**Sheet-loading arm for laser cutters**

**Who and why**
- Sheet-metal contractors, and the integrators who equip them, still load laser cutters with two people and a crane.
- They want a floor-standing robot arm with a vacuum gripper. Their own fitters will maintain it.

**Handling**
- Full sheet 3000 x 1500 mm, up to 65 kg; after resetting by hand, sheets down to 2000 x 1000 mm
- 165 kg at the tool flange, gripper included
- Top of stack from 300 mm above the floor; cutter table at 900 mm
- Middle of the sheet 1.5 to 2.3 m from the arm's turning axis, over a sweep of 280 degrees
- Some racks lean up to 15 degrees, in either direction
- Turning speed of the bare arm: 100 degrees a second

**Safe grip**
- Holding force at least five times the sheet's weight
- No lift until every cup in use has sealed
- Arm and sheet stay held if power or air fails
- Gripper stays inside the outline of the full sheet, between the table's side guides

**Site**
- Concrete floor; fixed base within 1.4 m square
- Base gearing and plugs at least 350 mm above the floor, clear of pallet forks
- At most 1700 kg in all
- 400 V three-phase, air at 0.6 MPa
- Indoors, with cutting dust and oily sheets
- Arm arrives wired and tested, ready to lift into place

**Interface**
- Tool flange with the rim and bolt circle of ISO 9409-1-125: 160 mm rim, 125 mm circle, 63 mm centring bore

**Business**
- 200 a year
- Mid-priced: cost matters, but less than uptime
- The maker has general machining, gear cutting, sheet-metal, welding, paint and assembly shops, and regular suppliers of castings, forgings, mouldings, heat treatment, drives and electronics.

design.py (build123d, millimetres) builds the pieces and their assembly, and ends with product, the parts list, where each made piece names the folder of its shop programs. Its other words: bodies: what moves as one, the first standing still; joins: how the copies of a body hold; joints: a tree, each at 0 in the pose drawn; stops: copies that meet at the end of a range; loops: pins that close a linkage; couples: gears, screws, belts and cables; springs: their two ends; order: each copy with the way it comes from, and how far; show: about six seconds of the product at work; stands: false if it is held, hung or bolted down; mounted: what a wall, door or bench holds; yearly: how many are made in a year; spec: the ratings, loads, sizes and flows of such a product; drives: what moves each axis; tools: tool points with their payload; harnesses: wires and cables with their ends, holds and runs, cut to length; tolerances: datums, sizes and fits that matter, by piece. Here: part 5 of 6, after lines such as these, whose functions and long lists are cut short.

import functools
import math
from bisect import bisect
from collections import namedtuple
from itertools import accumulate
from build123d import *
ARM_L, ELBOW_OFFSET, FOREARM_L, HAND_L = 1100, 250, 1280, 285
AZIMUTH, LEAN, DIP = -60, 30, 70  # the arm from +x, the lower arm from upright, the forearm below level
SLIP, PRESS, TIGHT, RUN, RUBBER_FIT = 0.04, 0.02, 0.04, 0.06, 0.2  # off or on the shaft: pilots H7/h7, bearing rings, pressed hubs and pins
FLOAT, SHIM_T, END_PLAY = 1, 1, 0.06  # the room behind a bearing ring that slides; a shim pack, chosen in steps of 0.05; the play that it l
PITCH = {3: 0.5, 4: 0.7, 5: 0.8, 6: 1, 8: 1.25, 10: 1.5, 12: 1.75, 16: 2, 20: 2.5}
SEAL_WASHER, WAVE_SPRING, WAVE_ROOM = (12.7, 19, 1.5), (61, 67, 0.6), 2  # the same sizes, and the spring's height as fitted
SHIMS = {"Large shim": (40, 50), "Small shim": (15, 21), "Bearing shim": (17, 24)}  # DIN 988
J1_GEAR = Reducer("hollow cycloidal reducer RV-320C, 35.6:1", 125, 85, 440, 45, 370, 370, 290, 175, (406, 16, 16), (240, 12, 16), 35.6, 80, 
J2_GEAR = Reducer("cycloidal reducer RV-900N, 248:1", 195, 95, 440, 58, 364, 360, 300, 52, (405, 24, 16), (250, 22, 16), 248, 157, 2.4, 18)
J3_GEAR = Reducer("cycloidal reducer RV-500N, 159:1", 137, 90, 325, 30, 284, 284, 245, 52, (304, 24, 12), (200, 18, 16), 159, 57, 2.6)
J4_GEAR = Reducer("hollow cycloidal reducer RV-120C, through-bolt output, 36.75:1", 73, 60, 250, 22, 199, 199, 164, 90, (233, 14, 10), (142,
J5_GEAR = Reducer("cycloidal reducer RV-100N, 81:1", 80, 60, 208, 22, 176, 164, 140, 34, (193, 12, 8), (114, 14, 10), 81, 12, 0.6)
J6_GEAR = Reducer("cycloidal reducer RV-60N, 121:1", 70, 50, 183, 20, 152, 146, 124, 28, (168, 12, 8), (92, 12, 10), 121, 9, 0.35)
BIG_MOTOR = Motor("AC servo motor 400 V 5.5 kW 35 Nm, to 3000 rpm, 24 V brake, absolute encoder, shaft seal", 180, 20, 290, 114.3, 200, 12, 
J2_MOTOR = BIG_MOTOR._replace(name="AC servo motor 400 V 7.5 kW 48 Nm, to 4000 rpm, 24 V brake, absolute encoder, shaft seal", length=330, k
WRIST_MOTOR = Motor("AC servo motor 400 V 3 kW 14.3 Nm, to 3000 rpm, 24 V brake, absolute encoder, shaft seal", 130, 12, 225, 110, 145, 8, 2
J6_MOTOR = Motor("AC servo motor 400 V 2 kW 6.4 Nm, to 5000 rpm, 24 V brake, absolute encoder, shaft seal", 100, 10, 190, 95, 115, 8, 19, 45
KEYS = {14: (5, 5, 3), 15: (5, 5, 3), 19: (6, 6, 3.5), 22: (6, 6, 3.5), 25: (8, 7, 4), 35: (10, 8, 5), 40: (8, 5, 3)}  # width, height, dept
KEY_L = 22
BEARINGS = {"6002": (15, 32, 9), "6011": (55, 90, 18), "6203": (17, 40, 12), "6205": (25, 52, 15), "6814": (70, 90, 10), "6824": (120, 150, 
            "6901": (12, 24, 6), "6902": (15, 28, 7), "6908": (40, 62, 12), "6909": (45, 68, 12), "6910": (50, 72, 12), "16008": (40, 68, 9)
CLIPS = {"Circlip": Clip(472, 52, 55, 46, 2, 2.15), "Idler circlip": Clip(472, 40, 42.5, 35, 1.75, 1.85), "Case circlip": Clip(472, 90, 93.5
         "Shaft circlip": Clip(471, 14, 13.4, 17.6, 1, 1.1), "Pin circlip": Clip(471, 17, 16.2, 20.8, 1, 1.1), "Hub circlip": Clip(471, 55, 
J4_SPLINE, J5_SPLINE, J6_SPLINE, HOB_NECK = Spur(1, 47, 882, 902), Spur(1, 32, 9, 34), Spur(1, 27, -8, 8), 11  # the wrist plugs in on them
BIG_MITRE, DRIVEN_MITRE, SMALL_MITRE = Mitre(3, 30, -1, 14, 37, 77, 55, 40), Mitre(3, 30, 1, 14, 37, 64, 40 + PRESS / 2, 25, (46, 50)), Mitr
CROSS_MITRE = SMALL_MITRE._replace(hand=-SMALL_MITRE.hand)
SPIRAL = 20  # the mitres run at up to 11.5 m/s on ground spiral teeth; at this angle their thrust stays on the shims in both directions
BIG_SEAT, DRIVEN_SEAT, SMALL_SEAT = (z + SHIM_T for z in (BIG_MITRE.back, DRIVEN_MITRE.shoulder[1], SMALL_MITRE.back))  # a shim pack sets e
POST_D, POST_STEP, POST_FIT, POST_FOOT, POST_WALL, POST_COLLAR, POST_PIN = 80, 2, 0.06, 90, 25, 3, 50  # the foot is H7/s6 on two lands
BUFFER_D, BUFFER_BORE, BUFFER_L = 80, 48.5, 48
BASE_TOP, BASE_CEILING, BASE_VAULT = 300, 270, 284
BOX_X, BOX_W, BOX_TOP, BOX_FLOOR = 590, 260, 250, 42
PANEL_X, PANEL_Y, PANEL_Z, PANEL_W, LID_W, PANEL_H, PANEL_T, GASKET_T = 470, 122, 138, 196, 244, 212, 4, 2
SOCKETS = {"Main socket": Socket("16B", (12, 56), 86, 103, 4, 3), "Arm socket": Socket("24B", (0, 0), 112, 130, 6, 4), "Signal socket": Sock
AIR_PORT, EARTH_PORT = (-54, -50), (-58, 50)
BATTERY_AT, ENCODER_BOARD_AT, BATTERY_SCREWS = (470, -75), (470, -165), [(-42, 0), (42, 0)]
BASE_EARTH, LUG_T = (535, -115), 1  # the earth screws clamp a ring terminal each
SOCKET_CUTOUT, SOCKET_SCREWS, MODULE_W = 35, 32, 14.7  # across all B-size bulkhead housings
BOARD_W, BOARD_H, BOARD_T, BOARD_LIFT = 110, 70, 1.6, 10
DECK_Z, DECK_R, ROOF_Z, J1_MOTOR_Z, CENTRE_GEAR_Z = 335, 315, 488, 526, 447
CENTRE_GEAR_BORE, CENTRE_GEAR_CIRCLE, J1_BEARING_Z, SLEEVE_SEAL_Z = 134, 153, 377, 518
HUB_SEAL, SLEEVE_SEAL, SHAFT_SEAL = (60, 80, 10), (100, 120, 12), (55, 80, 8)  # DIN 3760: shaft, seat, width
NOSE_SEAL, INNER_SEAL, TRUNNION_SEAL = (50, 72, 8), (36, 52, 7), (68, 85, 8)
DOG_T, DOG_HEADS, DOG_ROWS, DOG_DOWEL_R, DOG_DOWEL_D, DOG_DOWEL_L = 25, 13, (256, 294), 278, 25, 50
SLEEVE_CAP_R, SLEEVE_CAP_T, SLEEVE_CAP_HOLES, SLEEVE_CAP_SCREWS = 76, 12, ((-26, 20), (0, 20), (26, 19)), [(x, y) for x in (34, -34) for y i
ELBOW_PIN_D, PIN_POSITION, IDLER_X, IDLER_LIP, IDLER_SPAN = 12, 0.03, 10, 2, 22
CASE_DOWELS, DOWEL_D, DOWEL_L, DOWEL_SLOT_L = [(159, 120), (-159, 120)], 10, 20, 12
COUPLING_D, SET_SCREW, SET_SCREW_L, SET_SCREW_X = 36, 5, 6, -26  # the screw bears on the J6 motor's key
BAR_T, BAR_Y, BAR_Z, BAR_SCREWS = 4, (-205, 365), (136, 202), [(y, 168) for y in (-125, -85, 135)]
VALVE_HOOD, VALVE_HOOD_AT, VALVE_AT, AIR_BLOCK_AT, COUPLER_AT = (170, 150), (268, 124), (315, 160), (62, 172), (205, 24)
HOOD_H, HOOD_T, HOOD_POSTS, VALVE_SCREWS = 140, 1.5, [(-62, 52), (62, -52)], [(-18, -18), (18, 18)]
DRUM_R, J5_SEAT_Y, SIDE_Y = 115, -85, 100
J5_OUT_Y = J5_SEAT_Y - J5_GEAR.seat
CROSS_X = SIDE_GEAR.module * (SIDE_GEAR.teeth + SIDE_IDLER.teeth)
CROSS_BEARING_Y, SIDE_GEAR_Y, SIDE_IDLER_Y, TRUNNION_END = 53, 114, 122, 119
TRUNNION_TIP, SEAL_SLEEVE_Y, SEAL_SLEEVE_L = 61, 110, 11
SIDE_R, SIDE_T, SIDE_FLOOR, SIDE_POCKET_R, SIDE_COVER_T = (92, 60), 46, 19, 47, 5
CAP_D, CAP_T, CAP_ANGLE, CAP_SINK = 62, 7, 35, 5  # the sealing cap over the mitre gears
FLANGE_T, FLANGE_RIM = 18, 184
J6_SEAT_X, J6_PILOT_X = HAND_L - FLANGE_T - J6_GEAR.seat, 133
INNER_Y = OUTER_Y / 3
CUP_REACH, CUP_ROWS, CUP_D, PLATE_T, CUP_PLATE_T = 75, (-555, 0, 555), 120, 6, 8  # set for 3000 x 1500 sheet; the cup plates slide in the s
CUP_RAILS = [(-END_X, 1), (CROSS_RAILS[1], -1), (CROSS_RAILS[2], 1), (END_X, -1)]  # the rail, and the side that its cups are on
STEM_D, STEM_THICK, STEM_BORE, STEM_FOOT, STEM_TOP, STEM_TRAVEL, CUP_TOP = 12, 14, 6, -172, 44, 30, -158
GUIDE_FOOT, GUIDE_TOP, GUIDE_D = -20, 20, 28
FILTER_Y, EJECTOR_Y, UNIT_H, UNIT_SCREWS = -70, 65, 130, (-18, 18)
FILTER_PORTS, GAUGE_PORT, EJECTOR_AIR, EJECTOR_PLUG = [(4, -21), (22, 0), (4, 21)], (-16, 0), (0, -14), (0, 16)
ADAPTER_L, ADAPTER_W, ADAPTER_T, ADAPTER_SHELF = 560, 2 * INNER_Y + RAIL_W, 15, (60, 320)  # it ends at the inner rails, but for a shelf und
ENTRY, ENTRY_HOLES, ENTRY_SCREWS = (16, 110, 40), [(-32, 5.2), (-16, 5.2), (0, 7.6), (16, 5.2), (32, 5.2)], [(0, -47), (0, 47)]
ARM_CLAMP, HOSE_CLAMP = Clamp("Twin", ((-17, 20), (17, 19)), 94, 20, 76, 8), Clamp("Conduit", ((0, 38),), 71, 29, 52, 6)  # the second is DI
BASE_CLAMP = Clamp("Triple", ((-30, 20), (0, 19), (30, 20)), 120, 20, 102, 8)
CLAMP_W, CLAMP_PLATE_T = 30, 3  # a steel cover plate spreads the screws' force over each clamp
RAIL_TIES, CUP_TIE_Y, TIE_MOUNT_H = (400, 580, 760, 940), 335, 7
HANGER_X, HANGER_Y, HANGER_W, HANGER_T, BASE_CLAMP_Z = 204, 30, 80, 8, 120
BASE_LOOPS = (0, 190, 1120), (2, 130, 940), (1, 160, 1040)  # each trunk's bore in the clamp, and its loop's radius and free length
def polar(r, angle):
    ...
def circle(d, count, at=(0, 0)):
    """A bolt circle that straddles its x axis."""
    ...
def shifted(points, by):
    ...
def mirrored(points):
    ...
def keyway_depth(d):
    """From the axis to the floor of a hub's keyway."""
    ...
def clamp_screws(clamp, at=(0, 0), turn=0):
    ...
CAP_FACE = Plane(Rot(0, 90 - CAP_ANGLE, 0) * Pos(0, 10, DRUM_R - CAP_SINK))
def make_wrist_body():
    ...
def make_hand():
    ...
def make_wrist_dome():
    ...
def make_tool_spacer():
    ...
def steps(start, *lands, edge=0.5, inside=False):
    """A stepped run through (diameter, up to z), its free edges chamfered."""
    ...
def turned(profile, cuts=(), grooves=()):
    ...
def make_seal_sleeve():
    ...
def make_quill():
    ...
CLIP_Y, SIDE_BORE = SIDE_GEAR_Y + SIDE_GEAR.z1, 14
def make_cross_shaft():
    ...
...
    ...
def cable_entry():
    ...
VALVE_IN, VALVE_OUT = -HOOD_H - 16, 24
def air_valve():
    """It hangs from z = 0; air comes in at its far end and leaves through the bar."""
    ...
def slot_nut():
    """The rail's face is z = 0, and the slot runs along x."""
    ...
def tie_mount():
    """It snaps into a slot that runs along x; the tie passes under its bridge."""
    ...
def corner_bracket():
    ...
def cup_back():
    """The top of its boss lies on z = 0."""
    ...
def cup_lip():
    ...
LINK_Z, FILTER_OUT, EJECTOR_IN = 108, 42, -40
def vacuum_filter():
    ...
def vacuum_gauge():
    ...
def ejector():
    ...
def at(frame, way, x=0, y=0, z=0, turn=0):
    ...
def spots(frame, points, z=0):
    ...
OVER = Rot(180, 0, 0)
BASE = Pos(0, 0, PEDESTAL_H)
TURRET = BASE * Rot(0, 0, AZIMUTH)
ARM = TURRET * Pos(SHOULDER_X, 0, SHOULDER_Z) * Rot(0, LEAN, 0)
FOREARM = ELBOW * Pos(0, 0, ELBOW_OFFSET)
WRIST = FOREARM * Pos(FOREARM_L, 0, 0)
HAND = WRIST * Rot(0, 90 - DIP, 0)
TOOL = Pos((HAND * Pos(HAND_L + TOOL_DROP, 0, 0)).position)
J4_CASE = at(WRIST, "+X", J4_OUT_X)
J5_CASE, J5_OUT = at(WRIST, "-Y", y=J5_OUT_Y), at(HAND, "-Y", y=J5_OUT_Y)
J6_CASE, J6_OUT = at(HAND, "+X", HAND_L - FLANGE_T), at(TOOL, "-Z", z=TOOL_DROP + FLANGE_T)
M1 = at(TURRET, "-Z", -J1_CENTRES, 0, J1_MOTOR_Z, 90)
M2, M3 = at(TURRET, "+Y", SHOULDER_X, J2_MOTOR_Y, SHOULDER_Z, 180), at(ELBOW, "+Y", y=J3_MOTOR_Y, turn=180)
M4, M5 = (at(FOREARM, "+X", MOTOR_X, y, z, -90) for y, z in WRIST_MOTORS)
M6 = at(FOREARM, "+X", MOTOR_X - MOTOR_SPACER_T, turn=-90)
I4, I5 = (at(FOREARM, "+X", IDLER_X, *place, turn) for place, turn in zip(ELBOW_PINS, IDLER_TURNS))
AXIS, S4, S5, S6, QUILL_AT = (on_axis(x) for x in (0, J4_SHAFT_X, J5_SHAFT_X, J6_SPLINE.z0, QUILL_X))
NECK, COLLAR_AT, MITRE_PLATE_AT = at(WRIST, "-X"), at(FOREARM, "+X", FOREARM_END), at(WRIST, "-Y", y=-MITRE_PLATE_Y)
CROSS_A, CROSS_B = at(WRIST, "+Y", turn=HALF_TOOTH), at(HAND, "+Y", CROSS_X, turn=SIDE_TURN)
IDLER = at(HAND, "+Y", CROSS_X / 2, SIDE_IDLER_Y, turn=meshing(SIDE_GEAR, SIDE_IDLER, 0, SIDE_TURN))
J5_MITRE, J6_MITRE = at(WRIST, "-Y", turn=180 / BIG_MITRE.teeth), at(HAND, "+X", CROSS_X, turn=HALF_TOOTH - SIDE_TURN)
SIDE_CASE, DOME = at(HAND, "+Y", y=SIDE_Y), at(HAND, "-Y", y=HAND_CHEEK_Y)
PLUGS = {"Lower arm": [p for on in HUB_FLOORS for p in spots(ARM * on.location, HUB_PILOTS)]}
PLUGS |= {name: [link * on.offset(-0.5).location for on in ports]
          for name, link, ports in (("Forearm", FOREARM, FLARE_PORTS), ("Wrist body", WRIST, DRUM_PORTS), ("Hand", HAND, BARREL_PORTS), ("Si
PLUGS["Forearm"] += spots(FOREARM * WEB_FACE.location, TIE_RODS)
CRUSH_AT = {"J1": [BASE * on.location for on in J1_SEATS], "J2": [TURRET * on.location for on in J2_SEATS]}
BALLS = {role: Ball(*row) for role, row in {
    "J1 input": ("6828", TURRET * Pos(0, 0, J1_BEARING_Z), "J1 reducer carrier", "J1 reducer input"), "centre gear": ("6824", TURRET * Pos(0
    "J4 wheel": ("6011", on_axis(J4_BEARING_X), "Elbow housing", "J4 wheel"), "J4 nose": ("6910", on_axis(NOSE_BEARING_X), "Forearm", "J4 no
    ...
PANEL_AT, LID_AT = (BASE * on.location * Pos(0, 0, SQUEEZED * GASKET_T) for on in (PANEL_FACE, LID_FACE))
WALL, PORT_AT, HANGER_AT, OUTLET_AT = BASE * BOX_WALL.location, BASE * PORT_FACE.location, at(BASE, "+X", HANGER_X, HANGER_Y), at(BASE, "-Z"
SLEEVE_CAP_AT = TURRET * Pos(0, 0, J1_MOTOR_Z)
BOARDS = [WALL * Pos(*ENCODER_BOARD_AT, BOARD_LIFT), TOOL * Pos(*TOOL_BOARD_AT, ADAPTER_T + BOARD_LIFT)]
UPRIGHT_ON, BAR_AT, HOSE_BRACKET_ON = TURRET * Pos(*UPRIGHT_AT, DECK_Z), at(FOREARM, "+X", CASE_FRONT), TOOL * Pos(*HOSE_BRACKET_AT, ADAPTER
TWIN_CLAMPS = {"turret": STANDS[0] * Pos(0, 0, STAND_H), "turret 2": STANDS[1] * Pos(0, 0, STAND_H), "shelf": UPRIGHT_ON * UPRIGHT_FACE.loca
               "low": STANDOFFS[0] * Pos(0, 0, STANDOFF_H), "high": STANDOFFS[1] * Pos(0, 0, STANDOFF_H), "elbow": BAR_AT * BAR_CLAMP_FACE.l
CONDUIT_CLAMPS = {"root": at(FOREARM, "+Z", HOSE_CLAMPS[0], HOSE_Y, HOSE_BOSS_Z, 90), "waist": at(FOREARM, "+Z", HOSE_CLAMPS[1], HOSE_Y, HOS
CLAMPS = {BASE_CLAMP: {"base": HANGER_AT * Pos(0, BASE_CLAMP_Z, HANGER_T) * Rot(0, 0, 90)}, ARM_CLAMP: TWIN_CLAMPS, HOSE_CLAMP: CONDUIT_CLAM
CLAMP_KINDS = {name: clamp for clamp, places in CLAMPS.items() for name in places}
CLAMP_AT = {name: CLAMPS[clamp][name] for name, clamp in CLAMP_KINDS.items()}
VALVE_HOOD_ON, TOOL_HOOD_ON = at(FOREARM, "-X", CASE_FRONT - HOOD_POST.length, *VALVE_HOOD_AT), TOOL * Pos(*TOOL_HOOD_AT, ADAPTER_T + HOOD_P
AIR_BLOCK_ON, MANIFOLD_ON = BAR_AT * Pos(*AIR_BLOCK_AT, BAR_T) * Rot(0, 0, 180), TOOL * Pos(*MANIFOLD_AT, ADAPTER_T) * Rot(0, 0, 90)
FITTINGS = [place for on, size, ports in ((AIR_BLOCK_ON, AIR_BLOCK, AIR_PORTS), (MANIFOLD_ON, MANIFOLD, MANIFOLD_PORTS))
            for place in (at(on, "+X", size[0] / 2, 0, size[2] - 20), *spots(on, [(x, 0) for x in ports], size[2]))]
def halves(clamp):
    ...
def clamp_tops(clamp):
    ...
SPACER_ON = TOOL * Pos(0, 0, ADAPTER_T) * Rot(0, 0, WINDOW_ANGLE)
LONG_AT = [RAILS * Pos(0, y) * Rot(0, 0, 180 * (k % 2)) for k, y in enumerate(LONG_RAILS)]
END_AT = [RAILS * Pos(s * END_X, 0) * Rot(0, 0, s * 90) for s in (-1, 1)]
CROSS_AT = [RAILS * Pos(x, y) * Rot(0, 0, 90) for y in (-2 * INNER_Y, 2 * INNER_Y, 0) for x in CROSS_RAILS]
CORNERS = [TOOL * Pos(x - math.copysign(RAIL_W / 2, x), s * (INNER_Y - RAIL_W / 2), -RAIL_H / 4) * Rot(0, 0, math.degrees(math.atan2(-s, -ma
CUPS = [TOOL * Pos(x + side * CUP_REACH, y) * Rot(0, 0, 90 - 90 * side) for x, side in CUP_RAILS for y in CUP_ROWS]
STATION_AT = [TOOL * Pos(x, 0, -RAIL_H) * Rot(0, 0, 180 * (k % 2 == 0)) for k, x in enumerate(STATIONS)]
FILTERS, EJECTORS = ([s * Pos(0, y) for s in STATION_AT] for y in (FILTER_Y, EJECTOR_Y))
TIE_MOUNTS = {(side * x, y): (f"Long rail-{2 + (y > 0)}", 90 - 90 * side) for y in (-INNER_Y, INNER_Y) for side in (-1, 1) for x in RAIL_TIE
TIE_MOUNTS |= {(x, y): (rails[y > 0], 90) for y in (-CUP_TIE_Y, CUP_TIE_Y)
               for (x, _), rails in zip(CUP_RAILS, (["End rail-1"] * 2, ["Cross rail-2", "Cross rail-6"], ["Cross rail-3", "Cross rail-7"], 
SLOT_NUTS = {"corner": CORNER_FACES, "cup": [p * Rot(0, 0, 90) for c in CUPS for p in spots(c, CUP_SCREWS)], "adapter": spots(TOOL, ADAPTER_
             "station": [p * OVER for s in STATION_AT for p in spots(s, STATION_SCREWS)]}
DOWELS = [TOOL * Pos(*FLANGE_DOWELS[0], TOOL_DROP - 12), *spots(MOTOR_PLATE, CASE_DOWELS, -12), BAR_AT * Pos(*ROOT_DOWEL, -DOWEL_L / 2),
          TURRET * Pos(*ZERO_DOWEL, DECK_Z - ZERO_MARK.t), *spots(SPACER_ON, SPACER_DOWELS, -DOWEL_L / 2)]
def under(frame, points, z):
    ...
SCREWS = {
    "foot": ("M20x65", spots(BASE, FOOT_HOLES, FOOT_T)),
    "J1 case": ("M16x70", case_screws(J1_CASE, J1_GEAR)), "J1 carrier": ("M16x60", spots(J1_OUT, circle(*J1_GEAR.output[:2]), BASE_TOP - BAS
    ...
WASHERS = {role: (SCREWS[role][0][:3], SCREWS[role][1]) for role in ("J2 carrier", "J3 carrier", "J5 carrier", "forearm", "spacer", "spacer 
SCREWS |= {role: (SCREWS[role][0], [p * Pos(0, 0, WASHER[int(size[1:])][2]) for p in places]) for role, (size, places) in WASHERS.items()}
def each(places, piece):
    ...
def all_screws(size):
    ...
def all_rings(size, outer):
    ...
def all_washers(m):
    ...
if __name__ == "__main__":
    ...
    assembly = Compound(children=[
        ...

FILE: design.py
        AXIS * j4_input(),  # J4 reducer input-1
        J4_CASE * Pos(0, 0, -J4_GEAR.seat - 8) * o_ring(*O_RINGS["J4 O-ring"]),  # J4 O-ring-1
        J5_CASE * Pos(0, 0, -J5_GEAR.seat - 8) * o_ring(*O_RINGS["Wrist O-ring"]),  # Wrist O-ring-1
        *each([COLLAR_AT, COLLAR_AT * Rot(0, 0, 180)], make_wrist_collar()),  # Wrist collar
        WRIST * make_wrist_body(),  # Wrist body-1
        WRIST * CAP_FACE.location * turned((steps(-CAP_T, (CAP_D + RUBBER_FIT, 0), edge=1), [])),  # Sealing cap-1
        QUILL_AT * make_quill(),  # Quill-1
        NECK * mitre_gear(BIG_MITRE),  # Large mitre gear-1
        J5_MITRE * mitre_gear(DRIVEN_MITRE),  # Driven mitre gear-1
        MITRE_PLATE_AT * make_mitre_plate(),  # Mitre plate-1
        *each([NECK, J6_MITRE], mitre_gear(SMALL_MITRE)),  # Small mitre gear
        *each([CROSS_A, CROSS_B], mitre_gear(CROSS_MITRE)),  # Cross mitre gear
        *each([NECK * Pos(0, 0, BIG_SEAT - SHIM_T), J5_MITRE * Pos(0, 0, DRIVEN_SEAT - SHIM_T)], shim("Large shim")),  # Large shim
        *each([s * Pos(0, 0, SMALL_SEAT - SHIM_T) for s in (NECK, CROSS_A, CROSS_B)], shim("Small shim")),  # Small shim
        *each([BALLS["J6 input 1"].place * Pos(0, 0, PILOT_W + END_PLAY), J6_OUT * Pos(0, 0, PILOT_W)], shim("Bearing shim")),  # Bearing shim
        *each([CROSS_A, CROSS_B], make_cross_shaft()),  # Cross shaft
        at(WRIST, "+Y", y=SIDE_Y) * circlip("Circlip"),  # Circlip-1
        *each([s * Pos(0, 0, CLIP_Y) for s in (CROSS_A, CROSS_B)], circlip("Shaft circlip")),  # Shaft circlip
        J5_CASE * reducer_case(J5_GEAR),  # J5 reducer case-1
        J5_OUT * reducer_carrier(J5_GEAR),  # J5 reducer carrier-1
        J5_MITRE * mitre_input(J5_GEAR, DRIVEN_MITRE, -J5_OUT_Y),  # J5 reducer input-1
        HAND * make_hand(),  # Hand-1
        DOME * make_wrist_dome(),  # Wrist dome-1
        SIDE_CASE * make_side_case(),  # Side case-1
        at(WRIST, "+Y", y=SEAL_SLEEVE_Y) * make_seal_sleeve(),  # Seal sleeve-1
        SIDE_CASE * Pos(0, 0, SIDE_FLOOR - TRUNNION_SEAL[2]) * lip_seal(TRUNNION_SEAL),  # Trunnion seal-1
        *each([s * Pos(0, 0, SIDE_GEAR_Y) for s in (CROSS_A, CROSS_B)], make_side_gear()),  # Side gear
        IDLER * make_idler_pin(),  # Idler pin-1
        IDLER * make_idler_gear(),  # Idler gear-1
        *each([IDLER * Pos(0, 0, IDLER_CLIPS), I5 * Pos(0, 0, IDLER_CLIPS)], circlip("Idler circlip")),  # Idler circlip
        *each([p * Pos(0, 0, IDLER_CLIPS) for p in (IDLER, I4 * Pos(0, 0, IDLER_SPAN), I5)], circlip("Pin circlip")),  # Pin circlip
        SIDE_CASE * Pos(0, 0, SIDE_T) * make_side_gasket(),  # Side gasket-1
        SIDE_CASE * Pos(0, 0, SIDE_COVER_Z) * make_side_cover(),  # Side cover-1
        J6_CASE * reducer_case(J6_GEAR),  # J6 reducer case-1
        J6_OUT * reducer_carrier(J6_GEAR),  # J6 reducer carrier-1
        J6_MITRE * mitre_input(J6_GEAR, SMALL_MITRE, HAND_L - FLANGE_T - CROSS_X, J6_PILOT_X - CROSS_X),  # J6 reducer input-1
        J6_CASE * Pos(0, 0, -J6_GEAR.seat - 8) * o_ring(*O_RINGS["J6 O-ring"]),  # J6 O-ring-1
        J6_OUT * make_tool_flange(),  # Tool flange-1
        *each(DOWELS, dowel(DOWEL_D, DOWEL_L)),  # Dowel

        *all_rings("6002", True),  # Bearing 6002 outer
        *all_rings("6002", False),  # Bearing 6002 inner
        *all_rings("6011", True),  # Bearing 6011 outer
        *all_rings("6011", False),  # Bearing 6011 inner
        *all_rings("6203", True),  # Bearing 6203 outer
        *all_rings("6203", False),  # Bearing 6203 inner
        *all_rings("6205", True),  # Bearing 6205 outer
        *all_rings("6205", False),  # Bearing 6205 inner
        *all_rings("6814", True),  # Bearing 6814 outer
        *all_rings("6814", False),  # Bearing 6814 inner
        *all_rings("6824", True),  # Bearing 6824 outer
        *all_rings("6824", False),  # Bearing 6824 inner
        *all_rings("6828", True),  # Bearing 6828 outer
        *all_rings("6828", False),  # Bearing 6828 inner
        *all_rings("6901", True),  # Bearing 6901 outer
        *all_rings("6901", False),  # Bearing 6901 inner
        *all_rings("6902", True),  # Bearing 6902 outer
        *all_rings("6902", False),  # Bearing 6902 inner
        *all_rings("6908", True),  # Bearing 6908 outer
        *all_rings("6908", False),  # Bearing 6908 inner
        *all_rings("6909", True),  # Bearing 6909 outer
        *all_rings("6909", False),  # Bearing 6909 inner
        *all_rings("6910", True),  # Bearing 6910 outer
        *all_rings("6910", False),  # Bearing 6910 inner
        *all_rings("16008", True),  # Bearing 16008 outer
        *all_rings("16008", False),  # Bearing 16008 inner

        BAR_AT * make_service_bar(),  # Service bar-1
        *each(under(TWIN_CLAMPS["elbow"], clamp_screws(ARM_CLAMP), -BAR_T), nut(8, 13, 6.8, 2.4)),  # Nut M8
        BAR_AT * Pos(*VALVE_AT) * air_valve(),  # Air valve-1
        BAR_AT * Pos(*COUPLER_AT, BAR_T) * bulkhead(12, 17, 20, 26, 0),  # Signal coupler-1
        VALVE_HOOD_ON * make_valve_hood(),  # Valve hood-1
        *each(spots(VALVE_HOOD_ON, mirrored(HOOD_POSTS), -HOOD_POST.length) + spots(TOOL_HOOD_ON, HOOD_POSTS, -HOOD_POST.length), make_hood_post()),  # Hood post
        AIR_BLOCK_ON * make_air_block(),  # Air block-1
        *each(FITTINGS[:3], push_fitting(10)),  # Hose fitting
        *each([*FITTINGS[3:], OUTLET_AT], push_fitting(8)),  # Tube fitting
        *each(halves(HOSE_CLAMP), clamp_half(HOSE_CLAMP)),  # Conduit clamp half
        *each(clamp_tops(HOSE_CLAMP), clamp_plate(HOSE_CLAMP)),  # Conduit clamp plate

        SPACER_ON * make_tool_spacer(),  # Tool spacer-1
        TOOL * make_adapter_plate(),  # Adapter plate-1
        HOSE_BRACKET_ON * make_hose_bracket(),  # Hose bracket-1
        MANIFOLD_ON * make_manifold(),  # Manifold-1
        BOARDS[1] * make_tool_board(),  # Tool board-1
        TOOL * Pos(*ENTRY_AT, ADAPTER_T) * cable_entry(),  # Cable entry-1
        TOOL_HOOD_ON * make_tool_hood(),  # Tool hood-1
        TOOL_HOOD_ON * Pos(*LAMP_WINDOW[:2], -PANE.t) * make_hood_pane(),  # Hood pane-1
        *each(LONG_AT, make_long_rail()),  # Long rail
        *each(END_AT, make_end_rail()),  # End rail
        *each(CROSS_AT, make_cross_rail()),  # Cross rail
        *each([TOOL * Pos(*place) * Rot(0, 0, turn) for place, (_, turn) in TIE_MOUNTS.items()], tie_mount()),  # Tie mount
        *each(CORNERS, corner_bracket()),  # Corner bracket
        *each([p for nuts in SLOT_NUTS.values() for p in nuts], slot_nut()),  # Slot nut
        *each([s * Pos(0, 0, -PLATE_T) for s in STATION_AT], make_station_plate()),  # Station plate
        *each(FILTERS, vacuum_filter()),  # Vacuum filter
        *each([f * Pos(*GAUGE_PORT, UNIT_H) for f in FILTERS], vacuum_gauge()),  # Vacuum gauge
        *each(EJECTORS, ejector()),  # Ejector
        *each(CUPS, make_cup_plate()),  # Cup plate
        *each(CUPS, make_stem_guide()),  # Stem guide
        *each([c * Pos(0, 0, CUP_PLATE_T) for c in CUPS] + under(PANEL_AT, [AIR_PORT], 0), nut(20, 30, 10)),  # Lock nut M20
        *each(CUPS, make_cup_stem()),  # Cup stem
        *each([c * Pos(0, 0, CUP_TOP) for c in CUPS], make_stem_spring()),  # Stem spring
        *each([c * Pos(0, 0, GUIDE_TOP) for c in CUPS] + under(BAR_AT, [COUPLER_AT], 0) + [PORT_AT * OVER], nut(12, 18, 6)),  # Lock nut M12
        *each([c * Pos(0, 0, GUIDE_TOP + 6) for c in CUPS], stem_fitting()),  # Stem fitting
        *each([c * Pos(0, 0, CUP_TOP) for c in CUPS], cup_back()),  # Cup back
        *each([c * Pos(0, 0, CUP_TOP) for c in CUPS], cup_lip()),  # Cup lip

        *all_screws("M3x6"),  # Screw M3x6
        *all_screws("M4x8"),  # Screw M4x8
        *all_screws("M4x10"),  # Screw M4x10
        *all_screws("M5x16"),  # Screw M5x16
        *all_screws("M5x25"),  # Screw M5x25
        *all_screws("M5x40"),  # Screw M5x40
        *all_screws("M5x50"),  # Screw M5x50
        *all_screws("M5x55"),  # Screw M5x55
        *all_screws("M5x70"),  # Screw M5x70
        *all_screws("M6x10"),  # Screw M6x10
        *all_screws("M6x12"),  # Screw M6x12
        *all_screws("M6x16"),  # Screw M6x16
        *all_screws("M6x20"),  # Screw M6x20
        *all_screws("M6x70"),  # Screw M6x70
        *all_screws("M6x75"),  # Screw M6x75
        *all_screws("M8x16"),  # Screw M8x16
        *all_screws("M8x20"),  # Screw M8x20
        *all_screws("M8x25"),  # Screw M8x25
        *all_screws("M8x40"),  # Screw M8x40
        *all_screws("M8x45"),  # Screw M8x45
        *all_screws("M8x50"),  # Screw M8x50
        *all_screws("M8x55"),  # Screw M8x55
        *all_screws("M8x60"),  # Screw M8x60
        *all_screws("M8x90"),  # Screw M8x90
        *all_screws("M10x20"),  # Screw M10x20
        *all_screws("M10x25"),  # Screw M10x25
        *all_screws("M10x35"),  # Screw M10x35
        *all_screws("M10x40"),  # Screw M10x40
        *all_screws("M10x50"),  # Screw M10x50
        *all_screws("M10x90"),  # Screw M10x90
        *all_screws("M12x30"),  # Screw M12x30
        *all_screws("M12x40"),  # Screw M12x40
        *all_screws("M12x50"),  # Screw M12x50
        *all_screws("M12x60"),  # Screw M12x60
        *all_screws("M16x60"),  # Screw M16x60
        *all_screws("M16x70"),  # Screw M16x70
        *all_screws("M20x65"),  # Screw M20x65
        *all_washers(10),  # Washer M10
        *all_washers(12),  # Washer M12
        *all_washers(16),  # Washer M16
    ])


# ================================================================ names of copies, and places in the product
def one(names):
    return [name if name[-1].isdigit() and "-" in name[-3:] else f"{name}-1" for name in names.split(", ")]


def some(name, first, last):
    return [f"{name}-{k}" for k in range(first, last + 1)]


def numbered(piece, table, roles):
    counts, names = {}, {}
    for role, (size, places) in table.items():
        first, counts[size] = counts.get(size, 0) + 1, counts.get(size, 0) + len(places)
        names[role] = some(f"{piece} {size}", first, counts[size])
    return [name for role in roles for name in names.get(role, [])]


FASTENERS = [("Washer", WASHERS), ("Screw", SCREWS)]
FITTING_NAMES = some("Hose fitting", 1, 3) + some("Tube fitting", 1, 4)


def screws(*roles):
    """The screws of those joints, with their washers."""
    return [name for piece, table in FASTENERS for name in numbered(piece, table, roles)]


def rings(role):
    """The outer and the inner ring of that bearing."""
    size = BALLS[role].size
    k = [other for other, ball in BALLS.items() if ball.size == size].index(role) + 1
    return [f"Bearing {size} outer-{k}", f"Bearing {size} inner-{k}"]


def plugs(piece):
    start = sum(len(PLUGS[name]) for name in list(PLUGS)[:list(PLUGS).index(piece)])
    return some("Taper plug", start + 1, start + len(PLUGS[piece]))


def clamp_parts(name):
    """The lower half, the upper half and the cover plate."""
    clamp = CLAMP_KINDS[name]
    k = list(CLAMPS[clamp]).index(name) + 1
    return [*some(f"{clamp.name} clamp half", 2 * k - 1, 2 * k), f"{clamp.name} clamp plate-{k}"]


def clamps(*names):
    return [copy for name in names for copy in clamp_parts(name) + screws(name)]


def point(frame, x=0, y=0, z=0):
    return [round(v, 3) for v in (frame * Pos(x, y, z)).position]


def way(frame, x=0, y=0, z=1):
    return [round(v, 6) for v in (frame * Pos(x, y, z)).position - frame.position]


# ================================================================ wiring and air
# The controller's cabinet holds the six servo drives, the brake outputs, the 24 V supply and the stop circuit, whose contactors cut the drives and drop the brakes.
#   400 V, 3 phases   drives 1, 2: 21, 26 A rated      socket 1 > Main power > J1 and J2 motors
#                     drives 3 to 6: 21, 9, 9, 6.5 A   socket 2 > Arm power > J3 to J6 motors
#   Earth             sockets 1, 2 > each motor's frame, and > Earth leads > base, panel
#   24 V brakes       1 A each, one output an axis   two wires beside each motor's phases
#   5 V encoders      0.8 A from the drives          socket 3 > Encoder link > encoder board (fuse) > one screened RS-485 cable to each encoder
#   Screens           each encoder's plug > a pin of its own on the encoder board > the board's screws and the base, and through the link's screen > socket 3
#   3.6 V backup      the battery                    Battery lead > encoder board (resistor, diode) > the same cables
#   24 V tool         0.7 A from the I/O module      socket 3 > Arm signals > coupler > Tool dress > tool board (fuse) > four ejectors: suck, blow, vacuum switch
#   Air, 0.6 MPa      inlet > Arm signals > regulator > air block > Tool dress > manifold > ejectors > filters > three cups each
#   Grip check        one open cup holds its zone near -10 kPa; the arm leaves only when each zone in use reports -70 kPa, and stops if one drops out
ENCODER_NETS = [["+5V", "0V", "BAT", "BAT0", f"D{k}P", f"D{k}N", "SCREEN"] for k in range(1, 7)]
LINK_NETS = ["5VIN", "0V"] * 2 + [net for nets in ENCODER_NETS for net in nets[4:6]] + ["SCREEN"]
ZONE_NETS = [["+24V", f"SUCK{k}", "COM", f"VAC{k}", "BLOW"] for k in range(1, 5)]
TOOL_NETS = ["24VIN", "COM", "BLOW", "COM"] + [nets[i] for i in (1, 3) for nets in ZONE_NETS]
CORE_COLOURS = "brown blue white green pink yellow black grey red violet orange turquoise".split()
AXIS_MOTORS = {1: ("Main motor-1", M1, BIG_MOTOR), 2: ("Shoulder motor-1", M2, J2_MOTOR), 3: ("Main motor-2", M3, BIG_MOTOR),
               4: ("Wrist motor-1", M4, WRIST_MOTOR), 5: ("Wrist motor-2", M5, WRIST_MOTOR), 6: ("Flange motor-1", M6, J6_MOTOR)}


def end(copy, by, frame, x=0, y=0, z=0, out=(0, 0, 1), **more):
    return {"on": copy, "by": by, "at": point(frame, x, y, z), "out": way(frame, *out), **more}


def loose(frame, place, along, **more):
    return {"at": point(frame, *place), "along": way(frame, *along), **more}


def clamped(names, bore=0):
    """Holds in one bore of each of those clamps."""
    return {name: loose(CLAMP_AT[name], (CLAMP_KINDS[name].bores[bore][0], 0, CLAMP_KINDS[name].height), (0, 1, 0), by=clamp_parts(name)[1]) for name in names}


def contacts(rows, columns=1, module=0):
    """The places in a row of crimp modules, one after another, from that module on: (module, across it, along it)."""
    return ((module + n // (rows * columns), 5 * (n // rows % columns - (columns - 1) / 2), 30 * ((n % rows + 0.5) / rows - 0.5)) for n in range(36))


def insert(name, places):
    """The back of a panel socket, with its pins at those places."""
    socket = SOCKETS[name]
    pins = shifted([(MODULE_W * (module - (socket.modules - 1) / 2) + u, v) for module, u, v in places], socket.at)
    return end(f"{name}-1", "ferrule", PANEL_AT, *(sum(values) / len(pins) for values in zip(*pins)), PANEL_T - SOCKET_TAIL, (0, 0, -1), keyed="by the size of its housing, and coding pins",
               pins={str(n): point(PANEL_AT, *pin, PANEL_T - SOCKET_TAIL) for n, pin in enumerate(pins, 1)})


def power_insert(name, motors):
    """Phases and earth lie in 40 A modules, the brakes in the last module."""
    power, brakes = contacts(SOCKETS[name].rows), contacts(6, 2, SOCKETS[name].modules - 1)
    return insert(name, [next(power if n < 4 else brakes) for _ in range(motors) for n in range(6)])


def signal_insert(module, nets):
    return insert("Signal socket", list(contacts(6, 2, module))[:len(nets)])


def power_plugs(axes):
    """The large motors' plugs are angled toward their flanges."""
    return {f"m{k}": end(copy, f"M{motor.plug} 6", frame, *motor_sockets(motor)[0], (1, 0, 0), keyed="by the length of its branch", **({"exit": way(frame)} if k < 4 else {}))
            for k, (copy, frame, motor) in AXIS_MOTORS.items() if k in axes}


def encoder_plugs(axes):
    return {**{f"e{k}": end(copy, "M12 8", frame, *motor_sockets(motor)[1], (1, 0, 0), keyed="by the length of its branch") for k, (copy, frame, motor) in AXIS_MOTORS.items() if k in axes},
            **{f"b{k}": {"board": "Encoder board-1", "ref": f"J{k}", "keyed": "numbered sleeve"} for k in axes}}


def power_wires(axes):
    wires = []
    for place, k in enumerate(axes):
        amps, size = AXIS_MOTORS[k][2].amps, AXIS_MOTORS[k][2].mm2
        leads = [("U", size, "brown", amps), ("V", size, "black", amps), ("W", size, "grey", amps), ("PE", size, "green-yellow", 0), ("BRAKE", 0.5, "red", 1), ("RETURN", 0.5, "blue", 1)]
        wires += [[net if net == "PE" else f"{net}{k}", f"panel.{6 * place + n}", f"m{k}.{n}", f"{mm2} mm2 {colour} flex 600 V", load] for n, (net, mm2, colour, load) in enumerate(leads, 1)]
    return wires


def cable(kind, d, start, finish, nets, amps):
    return {"kind": kind, "d": d, "from": start, "to": finish, "cores": [[net, str(n + 1), str(n + 1), "grey" if net == "SCREEN" else CORE_COLOURS[n % 12], amps if n < 2 else 0.1] for n, net in enumerate(nets)]}


def encoder_cables(axes):
    return [cable("6x0.14 screened twisted-pair robot cable", 5, f"b{k}", f"e{k}", ENCODER_NETS[k - 1], 0.13) for k in axes]


def tool_cable(start, finish):
    return cable("12x0.25 robot cable", 7.4, start, finish, TOOL_NETS, 0.7)


def hose(d, start, finish):
    return {"kind": f"blue PU hose {d}x{d - 3}", "d": d, "from": start, "to": finish}


def fitting(k):
    return end(FITTING_NAMES[k - 1], "fitting", FITTINGS[k - 1], z=FITTING_H)


def led(frame, *places):
    return [point(frame, *place) for place in places]

def one_hose(name, d, start, finish, via, holds=None):
    return {"name": name, "ends": {"a": start, "b": finish}, "holds": holds or {}, "runs": [["a", *via, "b"]], "cables": [hose(d, "a", "b")]}


def earth_lead(name, socket, mm2, frame, place, out, side, length):
    """From the frame of a socket to an earth screw that stands on that side of its face."""
    u, v = SOCKETS[socket].at
    ends = {"socket": end(f"{socket}-1", "screw", PANEL_AT, u + (SOCKETS[socket].cutout / 2 - 5) * side, v, PANEL_T - SOCKET_TAIL, (0, 0, -1)),
            "lug": end(screws(f"{name} earth")[0], "ring M6", frame, *place, 0, out, row=way(frame, z=side))}
    return {"name": f"Earth lead, {name}", **ROBOT_LAID, "ends": ends, "runs": [["socket", length, "lug"]], "wires": [["PE", "socket.1", "lug.1", f"{mm2} mm2 green-yellow flex 600 V"]]}


def up_the_base(trunk):
    """From the clamp on the hanger in a loop round the inside of the base, and up the sleeve to its cap. The trunks are clamped untwisted at J1's zero: cables twist 155 degrees a metre each way, loose wires 170."""
    level, radius, length = BASE_LOOPS[trunk]
    z, (x, y) = BASE_CLAMP_Z + BASE_CLAMP.bores[level][0], polar(SLEEVE_CAP_HOLES[trunk][0], AZIMUTH + 90)
    return ["base", length, *led(BASE, *((*polar(radius, angle), z) for angle in (50, 90, 130)), (*polar(radius - 25, 165), z), (x - 120, y - 20, z), (x - 20, y - 5, 190), (x, y, 280)), "cap"]


def base_holds(trunk):
    return clamped(["base"], BASE_LOOPS[trunk][0]) | {"cap": loose(SLEEVE_CAP_AT, (0, SLEEVE_CAP_HOLES[trunk][0], SLEEVE_CAP_T / 2), (0, 0, 1), by="Sleeve cap-2")}


def up_the_arm(x, elbow_loop):
    """From the turret round the shoulder, along the lower arm and round the elbow."""
    return ["turret", 690, *led(TURRET, (x, 250, 580), (50 + x, 380 - x, 440), (170, 455 - x, 385 - x)), "shelf", 570, *led(ARM, (x, 500, 0)), "low", 464, "high",
            elbow_loop, *led(ARM, (x, 540, 1040), (60 + x, 520, 1260)), "elbow"]


def branches(hold, cover=None, **lengths):
    return [{"via": [hold, length, name], "cover": cover} if cover else [hold, length, name] for name, length in lengths.items()]


def gathered(hold, **lengths):
    return [[name, length, hold] for name, length in lengths.items()]


ARM_WAY = ["turret", "shelf", "low", "high", "elbow"]
ROBOT_LAID = {"after": clamp_parts("elbow")[0]}
HARNESSES = [
    {"name": "Main power", **ROBOT_LAID, "ends": {"panel": power_insert("Main socket", 2), **power_plugs((1, 2)), **encoder_plugs((1, 2))}, "holds": clamped(["turret 2"]) | base_holds(0),
     "runs": [{"via": [*up_the_base(0), 175, "turret 2"], "cover": "sleeve"}, {"via": ["panel", 335, "base"], "cover": "ties"}, *gathered("base", b1=275, b2=285),
              *branches("turret 2", "sleeve", m1=230, m2=320), *branches("turret 2", e1=295, e2=415)],
     "wires": power_wires((1, 2)), "cables": encoder_cables((1, 2))},
    {"name": "Arm power", **ROBOT_LAID, "ends": {"panel": power_insert("Arm socket", 4), **power_plugs(range(3, 7))}, "holds": clamped(ARM_WAY) | base_holds(1),
     "runs": [{"via": [*up_the_base(1), 195, *up_the_arm(-17, 700)], "cover": "grey sleeve"}, {"via": ["panel", 325, "base"], "cover": "ties"}, *branches("elbow", "sleeve", m3=610, m4=260, m5=430, m6=365)],
     "wires": power_wires(range(3, 7))},
    {"name": "Arm signals", **ROBOT_LAID,
     "ends": {"panel": signal_insert(0, TOOL_NETS), "inlet": end("Air inlet-1", "fitting", PANEL_AT, *AIR_PORT, PANEL_T - 26, (0, 0, -1)), **encoder_plugs(range(3, 7)),
              "coupler": end("Signal coupler-1", "M12 12", BAR_AT, *COUPLER_AT, BAR_T - 26, (0, 0, -1)), "valve": end("Air valve-1", "fitting", BAR_AT, *VALVE_AT, VALVE_IN, (0, 0, -1))},
     "holds": clamped(ARM_WAY, 1) | base_holds(2),
     "runs": [{"via": [*up_the_base(2), 170, *up_the_arm(17, 810)], "cover": "grey sleeve"}, *gathered("base", panel=335, inlet=290, b3=290, b4=290, b5=305, b6=315),
              *branches("elbow", coupler=175, e3=740, e4=315, e5=465, e6=395), ["elbow", 425, *led(FOREARM, (-90, 205, 0), (-150, 220, 90), (-130, 300, 155)), "valve"]],
     "cables": [*encoder_cables(range(3, 7)), tool_cable("panel", "coupler"), hose(10, "inlet", "valve")]},
    {"name": "Encoder link", **ROBOT_LAID, "ends": {"panel": signal_insert(1, LINK_NETS), "board": {"board": "Encoder board-1", "ref": "J7"}},
     "runs": [["panel", 300, "board"]], "cables": [cable("16x0.14 screened twisted-pair cable", 7, "panel", "board", LINK_NETS, 0.4)]},
    {"name": "Battery lead", **ROBOT_LAID, "ends": {"cell": end("Battery-1", "lead", WALL, BATTERY_AT[0] + 25, BATTERY_AT[1], 24), "board": {"board": "Encoder board-1", "ref": "J8"}},
     "runs": [{"via": ["cell", 145, "board"], "cover": "twisted"}], "wires": [["CELL", "cell.1", "board.1", "AWG24 red", 0.01], ["BAT0", "cell.2", "board.2", "AWG24 black", 0.01]]},
    earth_lead("base", "Main socket", J2_MOTOR.mm2, WALL, BASE_EARTH, (0, 1, 0), 1, 300), earth_lead("panel", "Arm socket", BIG_MOTOR.mm2, PANEL_AT, EARTH_PORT, (0, -1, 0), -1, 95),
    one_hose("J1 grease outlet", 8, end("Tube fitting-5", "fitting", OUTLET_AT, z=FITTING_H), end("Grease outlet-1", "fitting", PORT_AT, z=PANEL_T - 26, out=(0, 0, -1)), [320]) | {"after": "Tube fitting-5"},
    one_hose("Air loop", 10, end("Air valve-1", "fitting", BAR_AT, *VALVE_AT, VALVE_OUT), fitting(2), [480, *led(FOREARM, (335, 200, 165))]),
    {"name": "Tool dress", "after": clamp_parts("tool")[0],
     "ends": {"block": fitting(1), "manifold": fitting(3), "coupler": end("Signal coupler-1", "M12 12", BAR_AT, *COUPLER_AT, BAR_T + 20), "board": {"board": "Tool board-1", "ref": "J5", "fitted_in_place": True}},
     "holds": {**clamped(list(CONDUIT_CLAMPS)), "entry": loose(TOOL, (*ENTRY_AT, ADAPTER_T + ENTRY[2] - 12), (1, 0, 0), by="Cable entry-1")},
     "runs": [{"via": ["root", 446, "waist", 1650, *led(TURRET, (1560, -210, 889), (1560, -399, 800), (1560, -516, 576), (1560, -380, 369)), "tool"], "cover": "conduit 29"},
              ["block", 165, "root"], ["coupler", 360, *led(FOREARM, (215, 150, 90), (185, 40, 135)), "root"], ["tool", 200, "manifold"],
              ["tool", 365, *led(TOOL, (-165, 50, 70), (-230, 170, 45)), "entry", 200, "board"]],
     "cables": [hose(10, "block", "manifold"), tool_cable("coupler", "board")]}]


def tie(x, y, d):
    """A bundle d across, on the tie mount at that place."""
    return loose(TOOL * Pos(x, y) * Rot(0, 0, TIE_MOUNTS[x, y][1]), (0, 0, TIE_MOUNT_H + d / 2), (1, 0, 0), tie=f"Tie mount-{list(TIE_MOUNTS).index((x, y)) + 1}")


ALONG_THE_RAIL = ["t1", 182, "t2", 182, "t3", 182, "t4"]
# lengths: to the first tie, from it to the inner ejector, from the last tie to the outer one
for side, name, (inner, outer), hoses, leads in ((-1, "left", (2, 1), (295, 380, 290), (245, 275, 420)), (1, "right", (3, 4), (665, 295, 380), (760, 425, 275))):
    zones = inner, outer
    HARNESSES += [
        {"name": f"Ejector air, {name}",
         "ends": {**{f"m{k}": fitting(3 + k) for k in zones}, **{f"z{k}": end(f"Ejector-{k}", "fitting", EJECTORS[k - 1], *EJECTOR_AIR, UNIT_H + 16) for k in zones}},
         "holds": {f"t{k}": tie(side * x, -INNER_Y, 14 if k == 1 else 8) for k, x in enumerate(RAIL_TIES, 1)},
         "runs": [*([f"m{k}", hoses[0], "t1"] for k in zones), ["t1", hoses[1], f"z{inner}"], [*ALONG_THE_RAIL, hoses[2], f"z{outer}"]], "cables": [hose(8, f"m{k}", f"z{k}") for k in zones]},
        {"name": f"Ejector leads, {name}", "after": clamp_parts("tool")[0],
         "ends": {**{f"b{k}": {"board": "Tool board-1", "ref": f"J{k}", "fitted_in_place": True, "keyed": "numbered sleeve"} for k in zones},
                  **{f"z{k}": end(f"Ejector-{k}", "M8 5", EJECTORS[k - 1], *EJECTOR_PLUG, UNIT_H + 16) for k in zones}},
         "holds": {**{f"t{k}": tie(side * x, INNER_Y, 9 if k == 1 else 5.2) for k, x in enumerate(RAIL_TIES, 1)},
                   **{f"g{k}": loose(TOOL, (ENTRY_AT[0], ENTRY_AT[1] + ENTRY_HOLES[k - (k < 3)][0], ADAPTER_T + ENTRY[2] - 12), (1, 0, 0), by="Cable entry-1") for k in zones}},
         "runs": [*([f"b{k}", 150, f"g{k}", leads[0], *led(TOOL, *[(-215, 285, 40), (-165, 310, 24), (40, 308, 21), (270, 235, 22)] * (side > 0)), "t1"] for k in zones),
                  ["t1", leads[1], f"z{inner}"], [*ALONG_THE_RAIL, leads[2], f"z{outer}"]],
         "cables": [cable("5x0.25 PUR sensor cable", 5.2, f"b{k}", f"z{k}", ZONE_NETS[k - 1], 0.15) for k in zones]}]
CUP_TUBES = (570, 265, 460, 420, 228, 540, 545, 235, 425, 455, 265, 570)  # to the filter, from the tie or the middle cup
for k, (x, _) in enumerate(CUP_RAILS, 1):
    HARNESSES.append(one_hose(f"Vacuum link {k}", 8, end(f"Vacuum filter-{k}", "fitting", FILTERS[k - 1], 0, FILTER_OUT, LINK_Z, (0, 1, 0)), end(f"Ejector-{k}", "fitting", EJECTORS[k - 1], 0, EJECTOR_IN, LINK_Z, (0, -1, 0)), [53]))
    for n, (y, port) in enumerate(zip(CUP_ROWS, FILTER_PORTS[::(-1) ** k]), 3 * k - 2):
        HARNESSES.append(one_hose(f"Cup tube {n}", 8, end(f"Stem fitting-{n}", "fitting", CUPS[n - 1], z=GUIDE_TOP + 6 + STEM_FITTING_H), end(f"Vacuum filter-{k}", "fitting", FILTERS[k - 1], *port, UNIT_H + 16),
                                  [315, "tie"] * bool(y) + [CUP_TUBES[n - 1]], y and {"tie": tie(x, math.copysign(CUP_TIE_Y, y), 8)}))


# ================================================================ the product
CREAM, BLACK, DARK, GREY, SILVER = "#e6e2bc paint", "#1a1c20 paint", "#34332e paint", "#c9ccd2 paint", "anodised aluminium"
IRON, CAST_ALU, ALU, PROFILE, STEEL, GEAR_STEEL = "ductile iron", "aluminium A356", "aluminium 6061-T6", "aluminium 6063-T6", "mild steel S235", "case-hardening steel 16MnCr5"
MADE = [(STEEL, DARK, "Floor plate, Column, Gusset, Top plate"), (IRON, CREAM, "Base, Turret"), (CAST_ALU, CREAM, "Lower arm, Elbow housing, Forearm, Wrist body, Hand, Wrist dome"),
        (CAST_ALU, "#4b4a4c paint", "Tool spacer"), (ALU, CREAM, "Motor plate, Side case, Side cover"), ("ABS", "#e6e2bc plastic", "Wrist collar"), ("acetal (POM)", "black plastic", "Sleeve cap"),
        (STEEL, CREAM, "Connector panel, Base lid, Cable shelf, Cable upright"), ("structural steel S355", BLACK, "Stop dog, Stop lug"),
        (STEEL, BLACK, "Zero mark, Port cover, Bottom plate, Cable hanger, Cable guard, Service bar, Hose bracket"),
        ("steel DC01", "#2c3442 paint", "Valve hood"), ("steel DC01", GREY, "Tool hood"), ("rubber NBR", "black rubber", "Panel gasket, Lid gasket, Side gasket"), ("acrylic", "clear", "Hood pane"),
        (STEEL, "blackened steel", "J1 crush cup, J2 crush cup"), ("bearing steel 100Cr6", "steel", "Seal sleeve"), ("aluminium 5052-H32", SILVER, "Rating plate"),
        ("steel C45", "blackened steel", "Tool flange"), ("alloy steel 42CrMo4", "blackened steel", "Stop post"), ("alloy steel 42CrMo4", "steel", "Cross shaft, Idler pin, Elbow pin, J5 spindle"), ("steel C45", "steel", "Cable sleeve"),
        (GEAR_STEEL, "steel", "Centre gear, J1 pinion, Wrist pinion, J4 idler, J5 idler, J4 wheel, J5 wheel, J4 nose, J5 tail, J6 tail, Side gear, Idler gear"),
        ("structural steel S355", "steel", "J4 shaft, J5 shaft"), ("hardened shaft steel", "steel", "J6 shaft"),
        (ALU, "aluminium", "Quill, Mitre plate"), (ALU, "black anodised aluminium", "Cable stand, Arm standoff, Motor spacer, Cup plate"), (ALU, "#3f68a8 anodised aluminium", "Air block"),
        (ALU, SILVER, "Adapter plate, Station plate, Manifold, Hood post"), (PROFILE, "aluminium", "Long rail, End rail, Cross rail"),
        ("brass C360", "nickel", "Stem guide"), ("alloy steel 42CrMo4", "nickel", "Cup stem"), ("stainless steel 304", "stainless steel", "Stem spring"), ("FR4", "green plastic", "Encoder board, Tool board")]


def thread(male, d, z0, z1, at=((0, 0),), pitch=None):
    return [{"male": male, "d": d, "pitch": pitch or PITCH[d], "from": [x, y, z0], "to": [x, y, z1]} for x, y in at]


def unit(name, grams, finish="steel", material="steel", threads=(), **more):
    return {"bought": name, "finish": finish, "material": material, "grams": grams, "threads": list(threads), **more}


def reducer_parts(axis, gear):
    d, count, m = gear.output
    return {f"{axis} reducer case": unit(gear.name, round(400 * (gear.kg - gear.input_kg)), CREAM),
            f"{axis} reducer carrier": unit(gear.name, round(600 * (gear.kg - gear.input_kg)), threads=[] if gear is J4_GEAR else thread(False, m, 0, -2 * m - 4, circle(d, count))),
            f"{axis} reducer input": unit(gear.name, 1000 * gear.input_kg, threads=thread(False, 8, BASE_TOP - CENTRE_GEAR_Z, BASE_TOP - CENTRE_GEAR_Z + 18, circle(CENTRE_GEAR_CIRCLE, 6)) if gear is J1_GEAR else [])}


def motor_parts(name, motor):
    return {f"{name} motor": unit(motor.name, 750 * motor.kg, "#262e38 paint"),
            f"{name} rotor": unit(motor.name, 250 * motor.kg, threads=thread(False, motor.tip, motor.shaft_l, motor.shaft_l - 2.5 * motor.tip))}


PIECES = {name: {"folder": name.lower().replace(" ", "_"), "material": material, "finish": finish} for material, finish, names in MADE for name in names.split(", ")}
PIECES |= {f"Screw {size}": {"bought": f"ISO4762 {size}", "finish": "blackened steel"} for size, _ in SCREWS.values()}
for axis, gear in zip(("J1", "J2", "J3", "J4", "J5", "J6"), (J1_GEAR, J2_GEAR, J3_GEAR, J4_GEAR, J5_GEAR, J6_GEAR)):
    PIECES |= reducer_parts(axis, gear)
for name, motor in (("Main", BIG_MOTOR), ("Shoulder", J2_MOTOR), ("Wrist", WRIST_MOTOR), ("Flange", J6_MOTOR)):
    PIECES |= motor_parts(name, motor)
PIECES |= {name: {"bought": f"ORING {bore_d:g}x{cord:g}", "material": "rubber NBR"} for name, (bore_d, cord) in O_RINGS.items()}
PIECES |= {f"Washer M{m}": {"bought": f"ISO7089 M{m}"} for m in (10, 16, 20)} | {"Washer M12": unit("hardened washer ISO 7092 M12", 3)}
PIECES |= {f"{name} mitre gear": unit(f"hardened and ground spiral mitre bevel gear, module {m.module}, {m.teeth} teeth, {SPIRAL} degrees {'right' if m.hand > 0 else 'left'}, keyed bore {m.bore} P7", grams)
           for name, m, grams in (("Large", BIG_MITRE, 630), ("Driven", DRIVEN_MITRE, 500), ("Small", SMALL_MITRE, 100), ("Cross", CROSS_MITRE, 100))}
PIECES |= {name: unit("pack of shim rings DIN 988 {} x {}, 0.5 to 1.5 thick as measured".format(*size), grams) for (name, size), grams in zip(SHIMS.items(), (5.5, 1.3, 1.7))}
PIECES |= {f"{name} seal": unit("radial shaft seal DIN 3760 {} x {} x {}".format(*size), size[1] // 2, "black rubber", "rubber FKM" if name == "Hub" else "rubber NBR")  # the hubs run at up to 11.4 m/s
           for name, size in (("Hub", HUB_SEAL), ("Sleeve", SLEEVE_SEAL), ("Shaft", SHAFT_SEAL), ("Nose", NOSE_SEAL), ("Inner", INNER_SEAL), ("Trunnion", TRUNNION_SEAL))}
BEARING_GRAMS = {"6011": 390, "6203": 65, "6205": 128, "6814": 140, "6824": 510, "6828": 850, "6908": 110, "6909": 130, "6910": 140, "16008": 130}
PIECES |= {f"Bearing {size} {part}": unit(f"deep groove ball bearing {size}, clearance C3", round(share * BEARING_GRAMS[size])) if size in BEARING_GRAMS else {"bought": f"BEARING {size}"}
           for size in BEARINGS for part, share in (("outer", 0.7), ("inner", 0.3))}
PIECES |= {f"Key {KEYS[d][0]}x{KEYS[d][1]}": unit(f"parallel key DIN 6885 {KEYS[d][0]} x {KEYS[d][1]} x {KEY_L}", KEYS[d][0] - 1) for d in (SIDE_BORE, BIG_MITRE.bore)}
PIECES |= {name: unit(f"circlip DIN {clip.norm} {clip.d} x {clip.t}", grams, "blackened steel", "spring steel", **({"flexible": True} if clip.d > 20 else {}))
           for (name, clip), grams in zip(CLIPS.items(), (8, 4.7, 31, 0.6, 0.8, 11))}
PIECES |= {name: unit(f"heavy-duty bulkhead socket, size {socket.size}, with coding pins and crimp modules: {modules}", 3 * socket.cutout, "#8d9094 paint", "aluminium") for (name, socket), modules in zip(SOCKETS.items(), (
    "three of 3 x 40 A 690 V for 10 mm2, one of 12 x 10 A", "four of 4 x 40 A 690 V for 6 mm2, one of 12 x 10 A", "three of 12 x 10 A"))}
PIECES |= {
    "Anchor stud": {"bought": "ROD M20x50"},  # the ends of resin anchors that go 170 into the concrete
    "Anchor nut": {"bought": "ISO4032 M20"}, "Nut M8": {"bought": "ISO7040 M8"}, "Earth nut": {"bought": "ISO4032 M6"}, "Dowel": {"bought": "ISO2338 10x20"},
    "Lock nut M20": {"bought": "ISO4035 M20x1.5"}, "Lock nut M12": {"bought": "ISO4035 M12x1"},
    "Large end washer": unit("washer ISO 7094 M12", 43), "End washer": unit("washer ISO 7094 M8", 13),
    "Seal washer": unit("bonded seal washer {} x {} x {}, steel with FKM lip".format(*SEAL_WASHER), 2),
    "Wave spring": unit("wave spring washer {} x {} x {}, free height 4, 115 N at 2".format(*WAVE_SPRING), 3, "blackened steel", "spring steel", flexible=True),
    "Dog dowel": unit(f"heavy slotted spring pin ISO 8752 {DOG_DOWEL_D} x {DOG_DOWEL_L}, 25.7 free, 219 kN in single shear", 120),
    "Large dowel": {"bought": "ISO2338 16x40"}, "Buffer": unit(f"buffer sleeve {BUFFER_D} x {BUFFER_L} for a {POST_PIN} mm pin, 90 Shore A", 220, "black rubber", "rubber NBR"),
    "Grease outlet": unit("bulkhead union M12x1 for 8 mm tube, with screw cap", 30, "nickel", "brass", thread(True, 12, 0, -26, pitch=1)),
    "Taper plug": unit("taper screw plug DIN 906 M10x1", 3, "blackened steel", threads=thread(True, 10, 0, -8, pitch=1)),
    "Coupling": unit(f"splined coupling sleeve, module 1, {J6_SPLINE.teeth} teeth, keyed bore 19", 270,
                     threads=[{"male": False, "d": SET_SCREW, "pitch": PITCH[SET_SCREW], "from": [COUPLING_D / 2, 0, SET_SCREW_X], "to": [keyway_depth(J6_MOTOR.shaft), 0, SET_SCREW_X]}]),
    "Set screw": {"bought": f"ISO4026 M{SET_SCREW}x{SET_SCREW_L}", "finish": "blackened steel"}, "Sealing cap": unit("rubber-coated sealing cap 62 x 7", 30, "black rubber", "rubber NBR"),
    "Grease nipple": unit("grease nipple DIN 71412 M10x1", 8, "zinc steel", threads=thread(True, 10, 0, -6, pitch=1)),
    "Screw plug": unit("screw plug DIN 908 M10x1", 8, "blackened steel", threads=thread(True, 10, 0, -8, pitch=1)),
    "Air inlet": unit("push-in bulkhead union M20x1.5 for 10 mm hose", 60, "nickel", "brass", thread(True, 20, 0, -26, pitch=1.5)),
    "Signal coupler": unit("M12 bulkhead coupler, 12 poles", 25, "nickel", "brass", thread(True, 12, 0, -26, pitch=1)),
    "Battery": unit("encoder backup battery pack, lithium primary 3.6 V 2.6 Ah, in holder, with lead", 45, "black plastic", "ABS"),
    "Board spacer": unit("hexagon spacer M3 x 10, male and female", 2, "brass", "brass", thread(True, 3, 0, -6) + thread(False, 3, BOARD_LIFT, BOARD_LIFT - 7)),
    "Twin clamp half": unit("twin cable clamp half", 35, "black plastic", "PP"), "Conduit clamp half": unit("clamp half DIN 3015, 38 mm", 35, "black plastic", "PP"),
    "Triple clamp half": unit("triple cable clamp half", 45, "black plastic", "PP"),
    **{f"{clamp.name} clamp plate": unit(f"steel cover plate {clamp.length} x {CLAMP_W} x {CLAMP_PLATE_T} for the {clamp.name.lower()} clamp", grams, "blackened steel") for clamp, grams in zip(CLAMPS, (81, 63, 48))},
    "Tie mount": unit("snap-in cable tie mount for slot 8", 2, "black plastic", "PA6"),
    "Cable entry": unit("cable entry frame with five gripping grommets", 60, "black plastic", "PA6"),
    "Air valve": unit("air filter regulator, set and locked at 0.5 MPa, push-in 10 mm", 550, "#50555c paint", "aluminium", thread(False, 5, 0, -15, VALVE_SCREWS)),
    **{f"{name} fitting": unit(f"push-in fitting M12x1 for {d} mm {name.lower()}", 18, "#2458c8 plastic", "brass", thread(True, 12, 0, -9, pitch=1)) for name, d in (("Hose", 10), ("Tube", 8))},
    "Stem fitting": unit("straight push-in fitting, female M12x1, for 8 mm tube", 32, "nickel", "brass", thread(False, 12, 0, 20, pitch=1)),
    "Corner bracket": unit("corner bracket 40 x 40 for slot 8 profile", 55, "aluminium", "aluminium"), "Slot nut": unit("slot nut 8, M8", 18, "zinc steel", threads=thread(False, 8, -0.6, -11)),
    "Vacuum filter": unit("vacuum cup filter with three push-in inlets 8 mm", 260, "#ecebe2 plastic", "PA6", thread(False, 5, 0, 14, [(u, 0) for u in UNIT_SCREWS]) + thread(False, 10, UNIT_H, UNIT_H - 14, [GAUGE_PORT], 1)),
    "Vacuum gauge": unit("vacuum gauge, 0 to -100 kPa, M10x1", 40, "#d9824a plastic", "PA6", thread(True, 10, 0, -8, pitch=1)),
    "Ejector": unit("compact vacuum ejector 24 V 3 W, -85 kPa, with self-holding suck valve, blow valve, check valve, vacuum switch set to -70 kPa and silencer", 480, "#e8e8e8 plastic", "PA6", thread(False, 5, 0, 14, [(u, 0) for u in UNIT_SCREWS])),
    "Cup back": unit("flat suction cup 120 mm, NBR on aluminium", 280, "aluminium", "aluminium", thread(False, 12, 0, -16, pitch=1)),
    "Cup lip": unit("flat suction cup 120 mm, NBR on aluminium", 90, "black rubber", "rubber NBR"),
}


def put(copies, frame, travel):
    """Comes in along the frame's z, from above it or, with a negative travel, from below."""
    return {"put": [copies] if copies[0] == "@" else one(copies) if isinstance(copies, str) else copies, "from": way(frame, z=math.copysign(1, travel)), "travel": abs(travel)}


def by_way(names, places, travel, x=0, z=1):
    ways = {}
    for name, place in zip(names, places):
        ways.setdefault(tuple(v + 0.0 for v in way(place, x, 0, z)), []).append(name)
    return [{"put": copies, "from": list(along), "travel": travel} for along, copies in ways.items()]


def drive_in(*roles):
    return [step for role in roles for piece, table in FASTENERS for step in by_way(numbered(piece, table, [role]), SCREWS[role][1], int(SCREWS[role][0].split("x")[1]) + 25)]


def drive_round(role, lift):
    """The screws of a ring that stands round a link are brought in from the side, one by one."""
    places = SCREWS[role][1]
    middle = sum((place.position for place in places), Vector()) / len(places)
    return [{"put": [name], "path": [way(place, z=lift), way(UP, *(place.position - middle).normalized() * 400)]} for piece, table in FASTENERS for name, place in zip(numbered(piece, table, [role]), places)]


def group(name, steps, frame, travel):
    return [{"group": name, "steps": steps}, put("@" + name, frame, travel)]


def first(copies):
    return {"put": one(copies) if isinstance(copies, str) else copies}


def reducer_steps(axis, frame, o_ring_copy):
    return [first(f"{axis} reducer case, {axis} reducer carrier"), put(o_ring_copy, frame, -60)]


def plug_in(piece, travel=40):
    return by_way(plugs(piece), PLUGS[piece], travel)


def moves(copies, frame, *legs):
    return {"put": one(copies) if isinstance(copies, str) else copies, "path": [way(frame, *leg) for leg in legs]}


def onto_clamp(copies, name, travel):
    """The clamp in the base is reached through its lid."""
    return put(copies, CLAMP_AT[name], BOX_X - HANGER_X + 20 if name == "base" else travel)


def saddle(name):
    return onto_clamp(clamp_parts(name)[:1], name, 60)


def shut(*names):
    return [step for name in names for step in (*(onto_clamp([part], name, 50) for part in clamp_parts(name)[1:]), onto_clamp(screws(name), name, int(SCREWS[name][0].split("x")[1]) + 25))]


def crush_cups(axis):
    return by_way(some(f"{axis} crush cup", 1, 2), CRUSH_AT[axis], 30) + drive_in(f"{axis} cups")


def cartridge(k, frame):
    return group(f"cross shaft {k}", [first(f"Cross shaft-{k}"), put(rings(f"cross shaft {k}.1"), frame, -70), put(rings(f"cross shaft {k}.2"), frame, 70), put(f"Small shim-{k + 1}", frame, -40),
                                      put(some("Key 5x5", 2 * k, 2 * k + 1), at(frame, "+X"), 30), put(f"Cross mitre gear-{k}", frame, -40)], frame, 130)
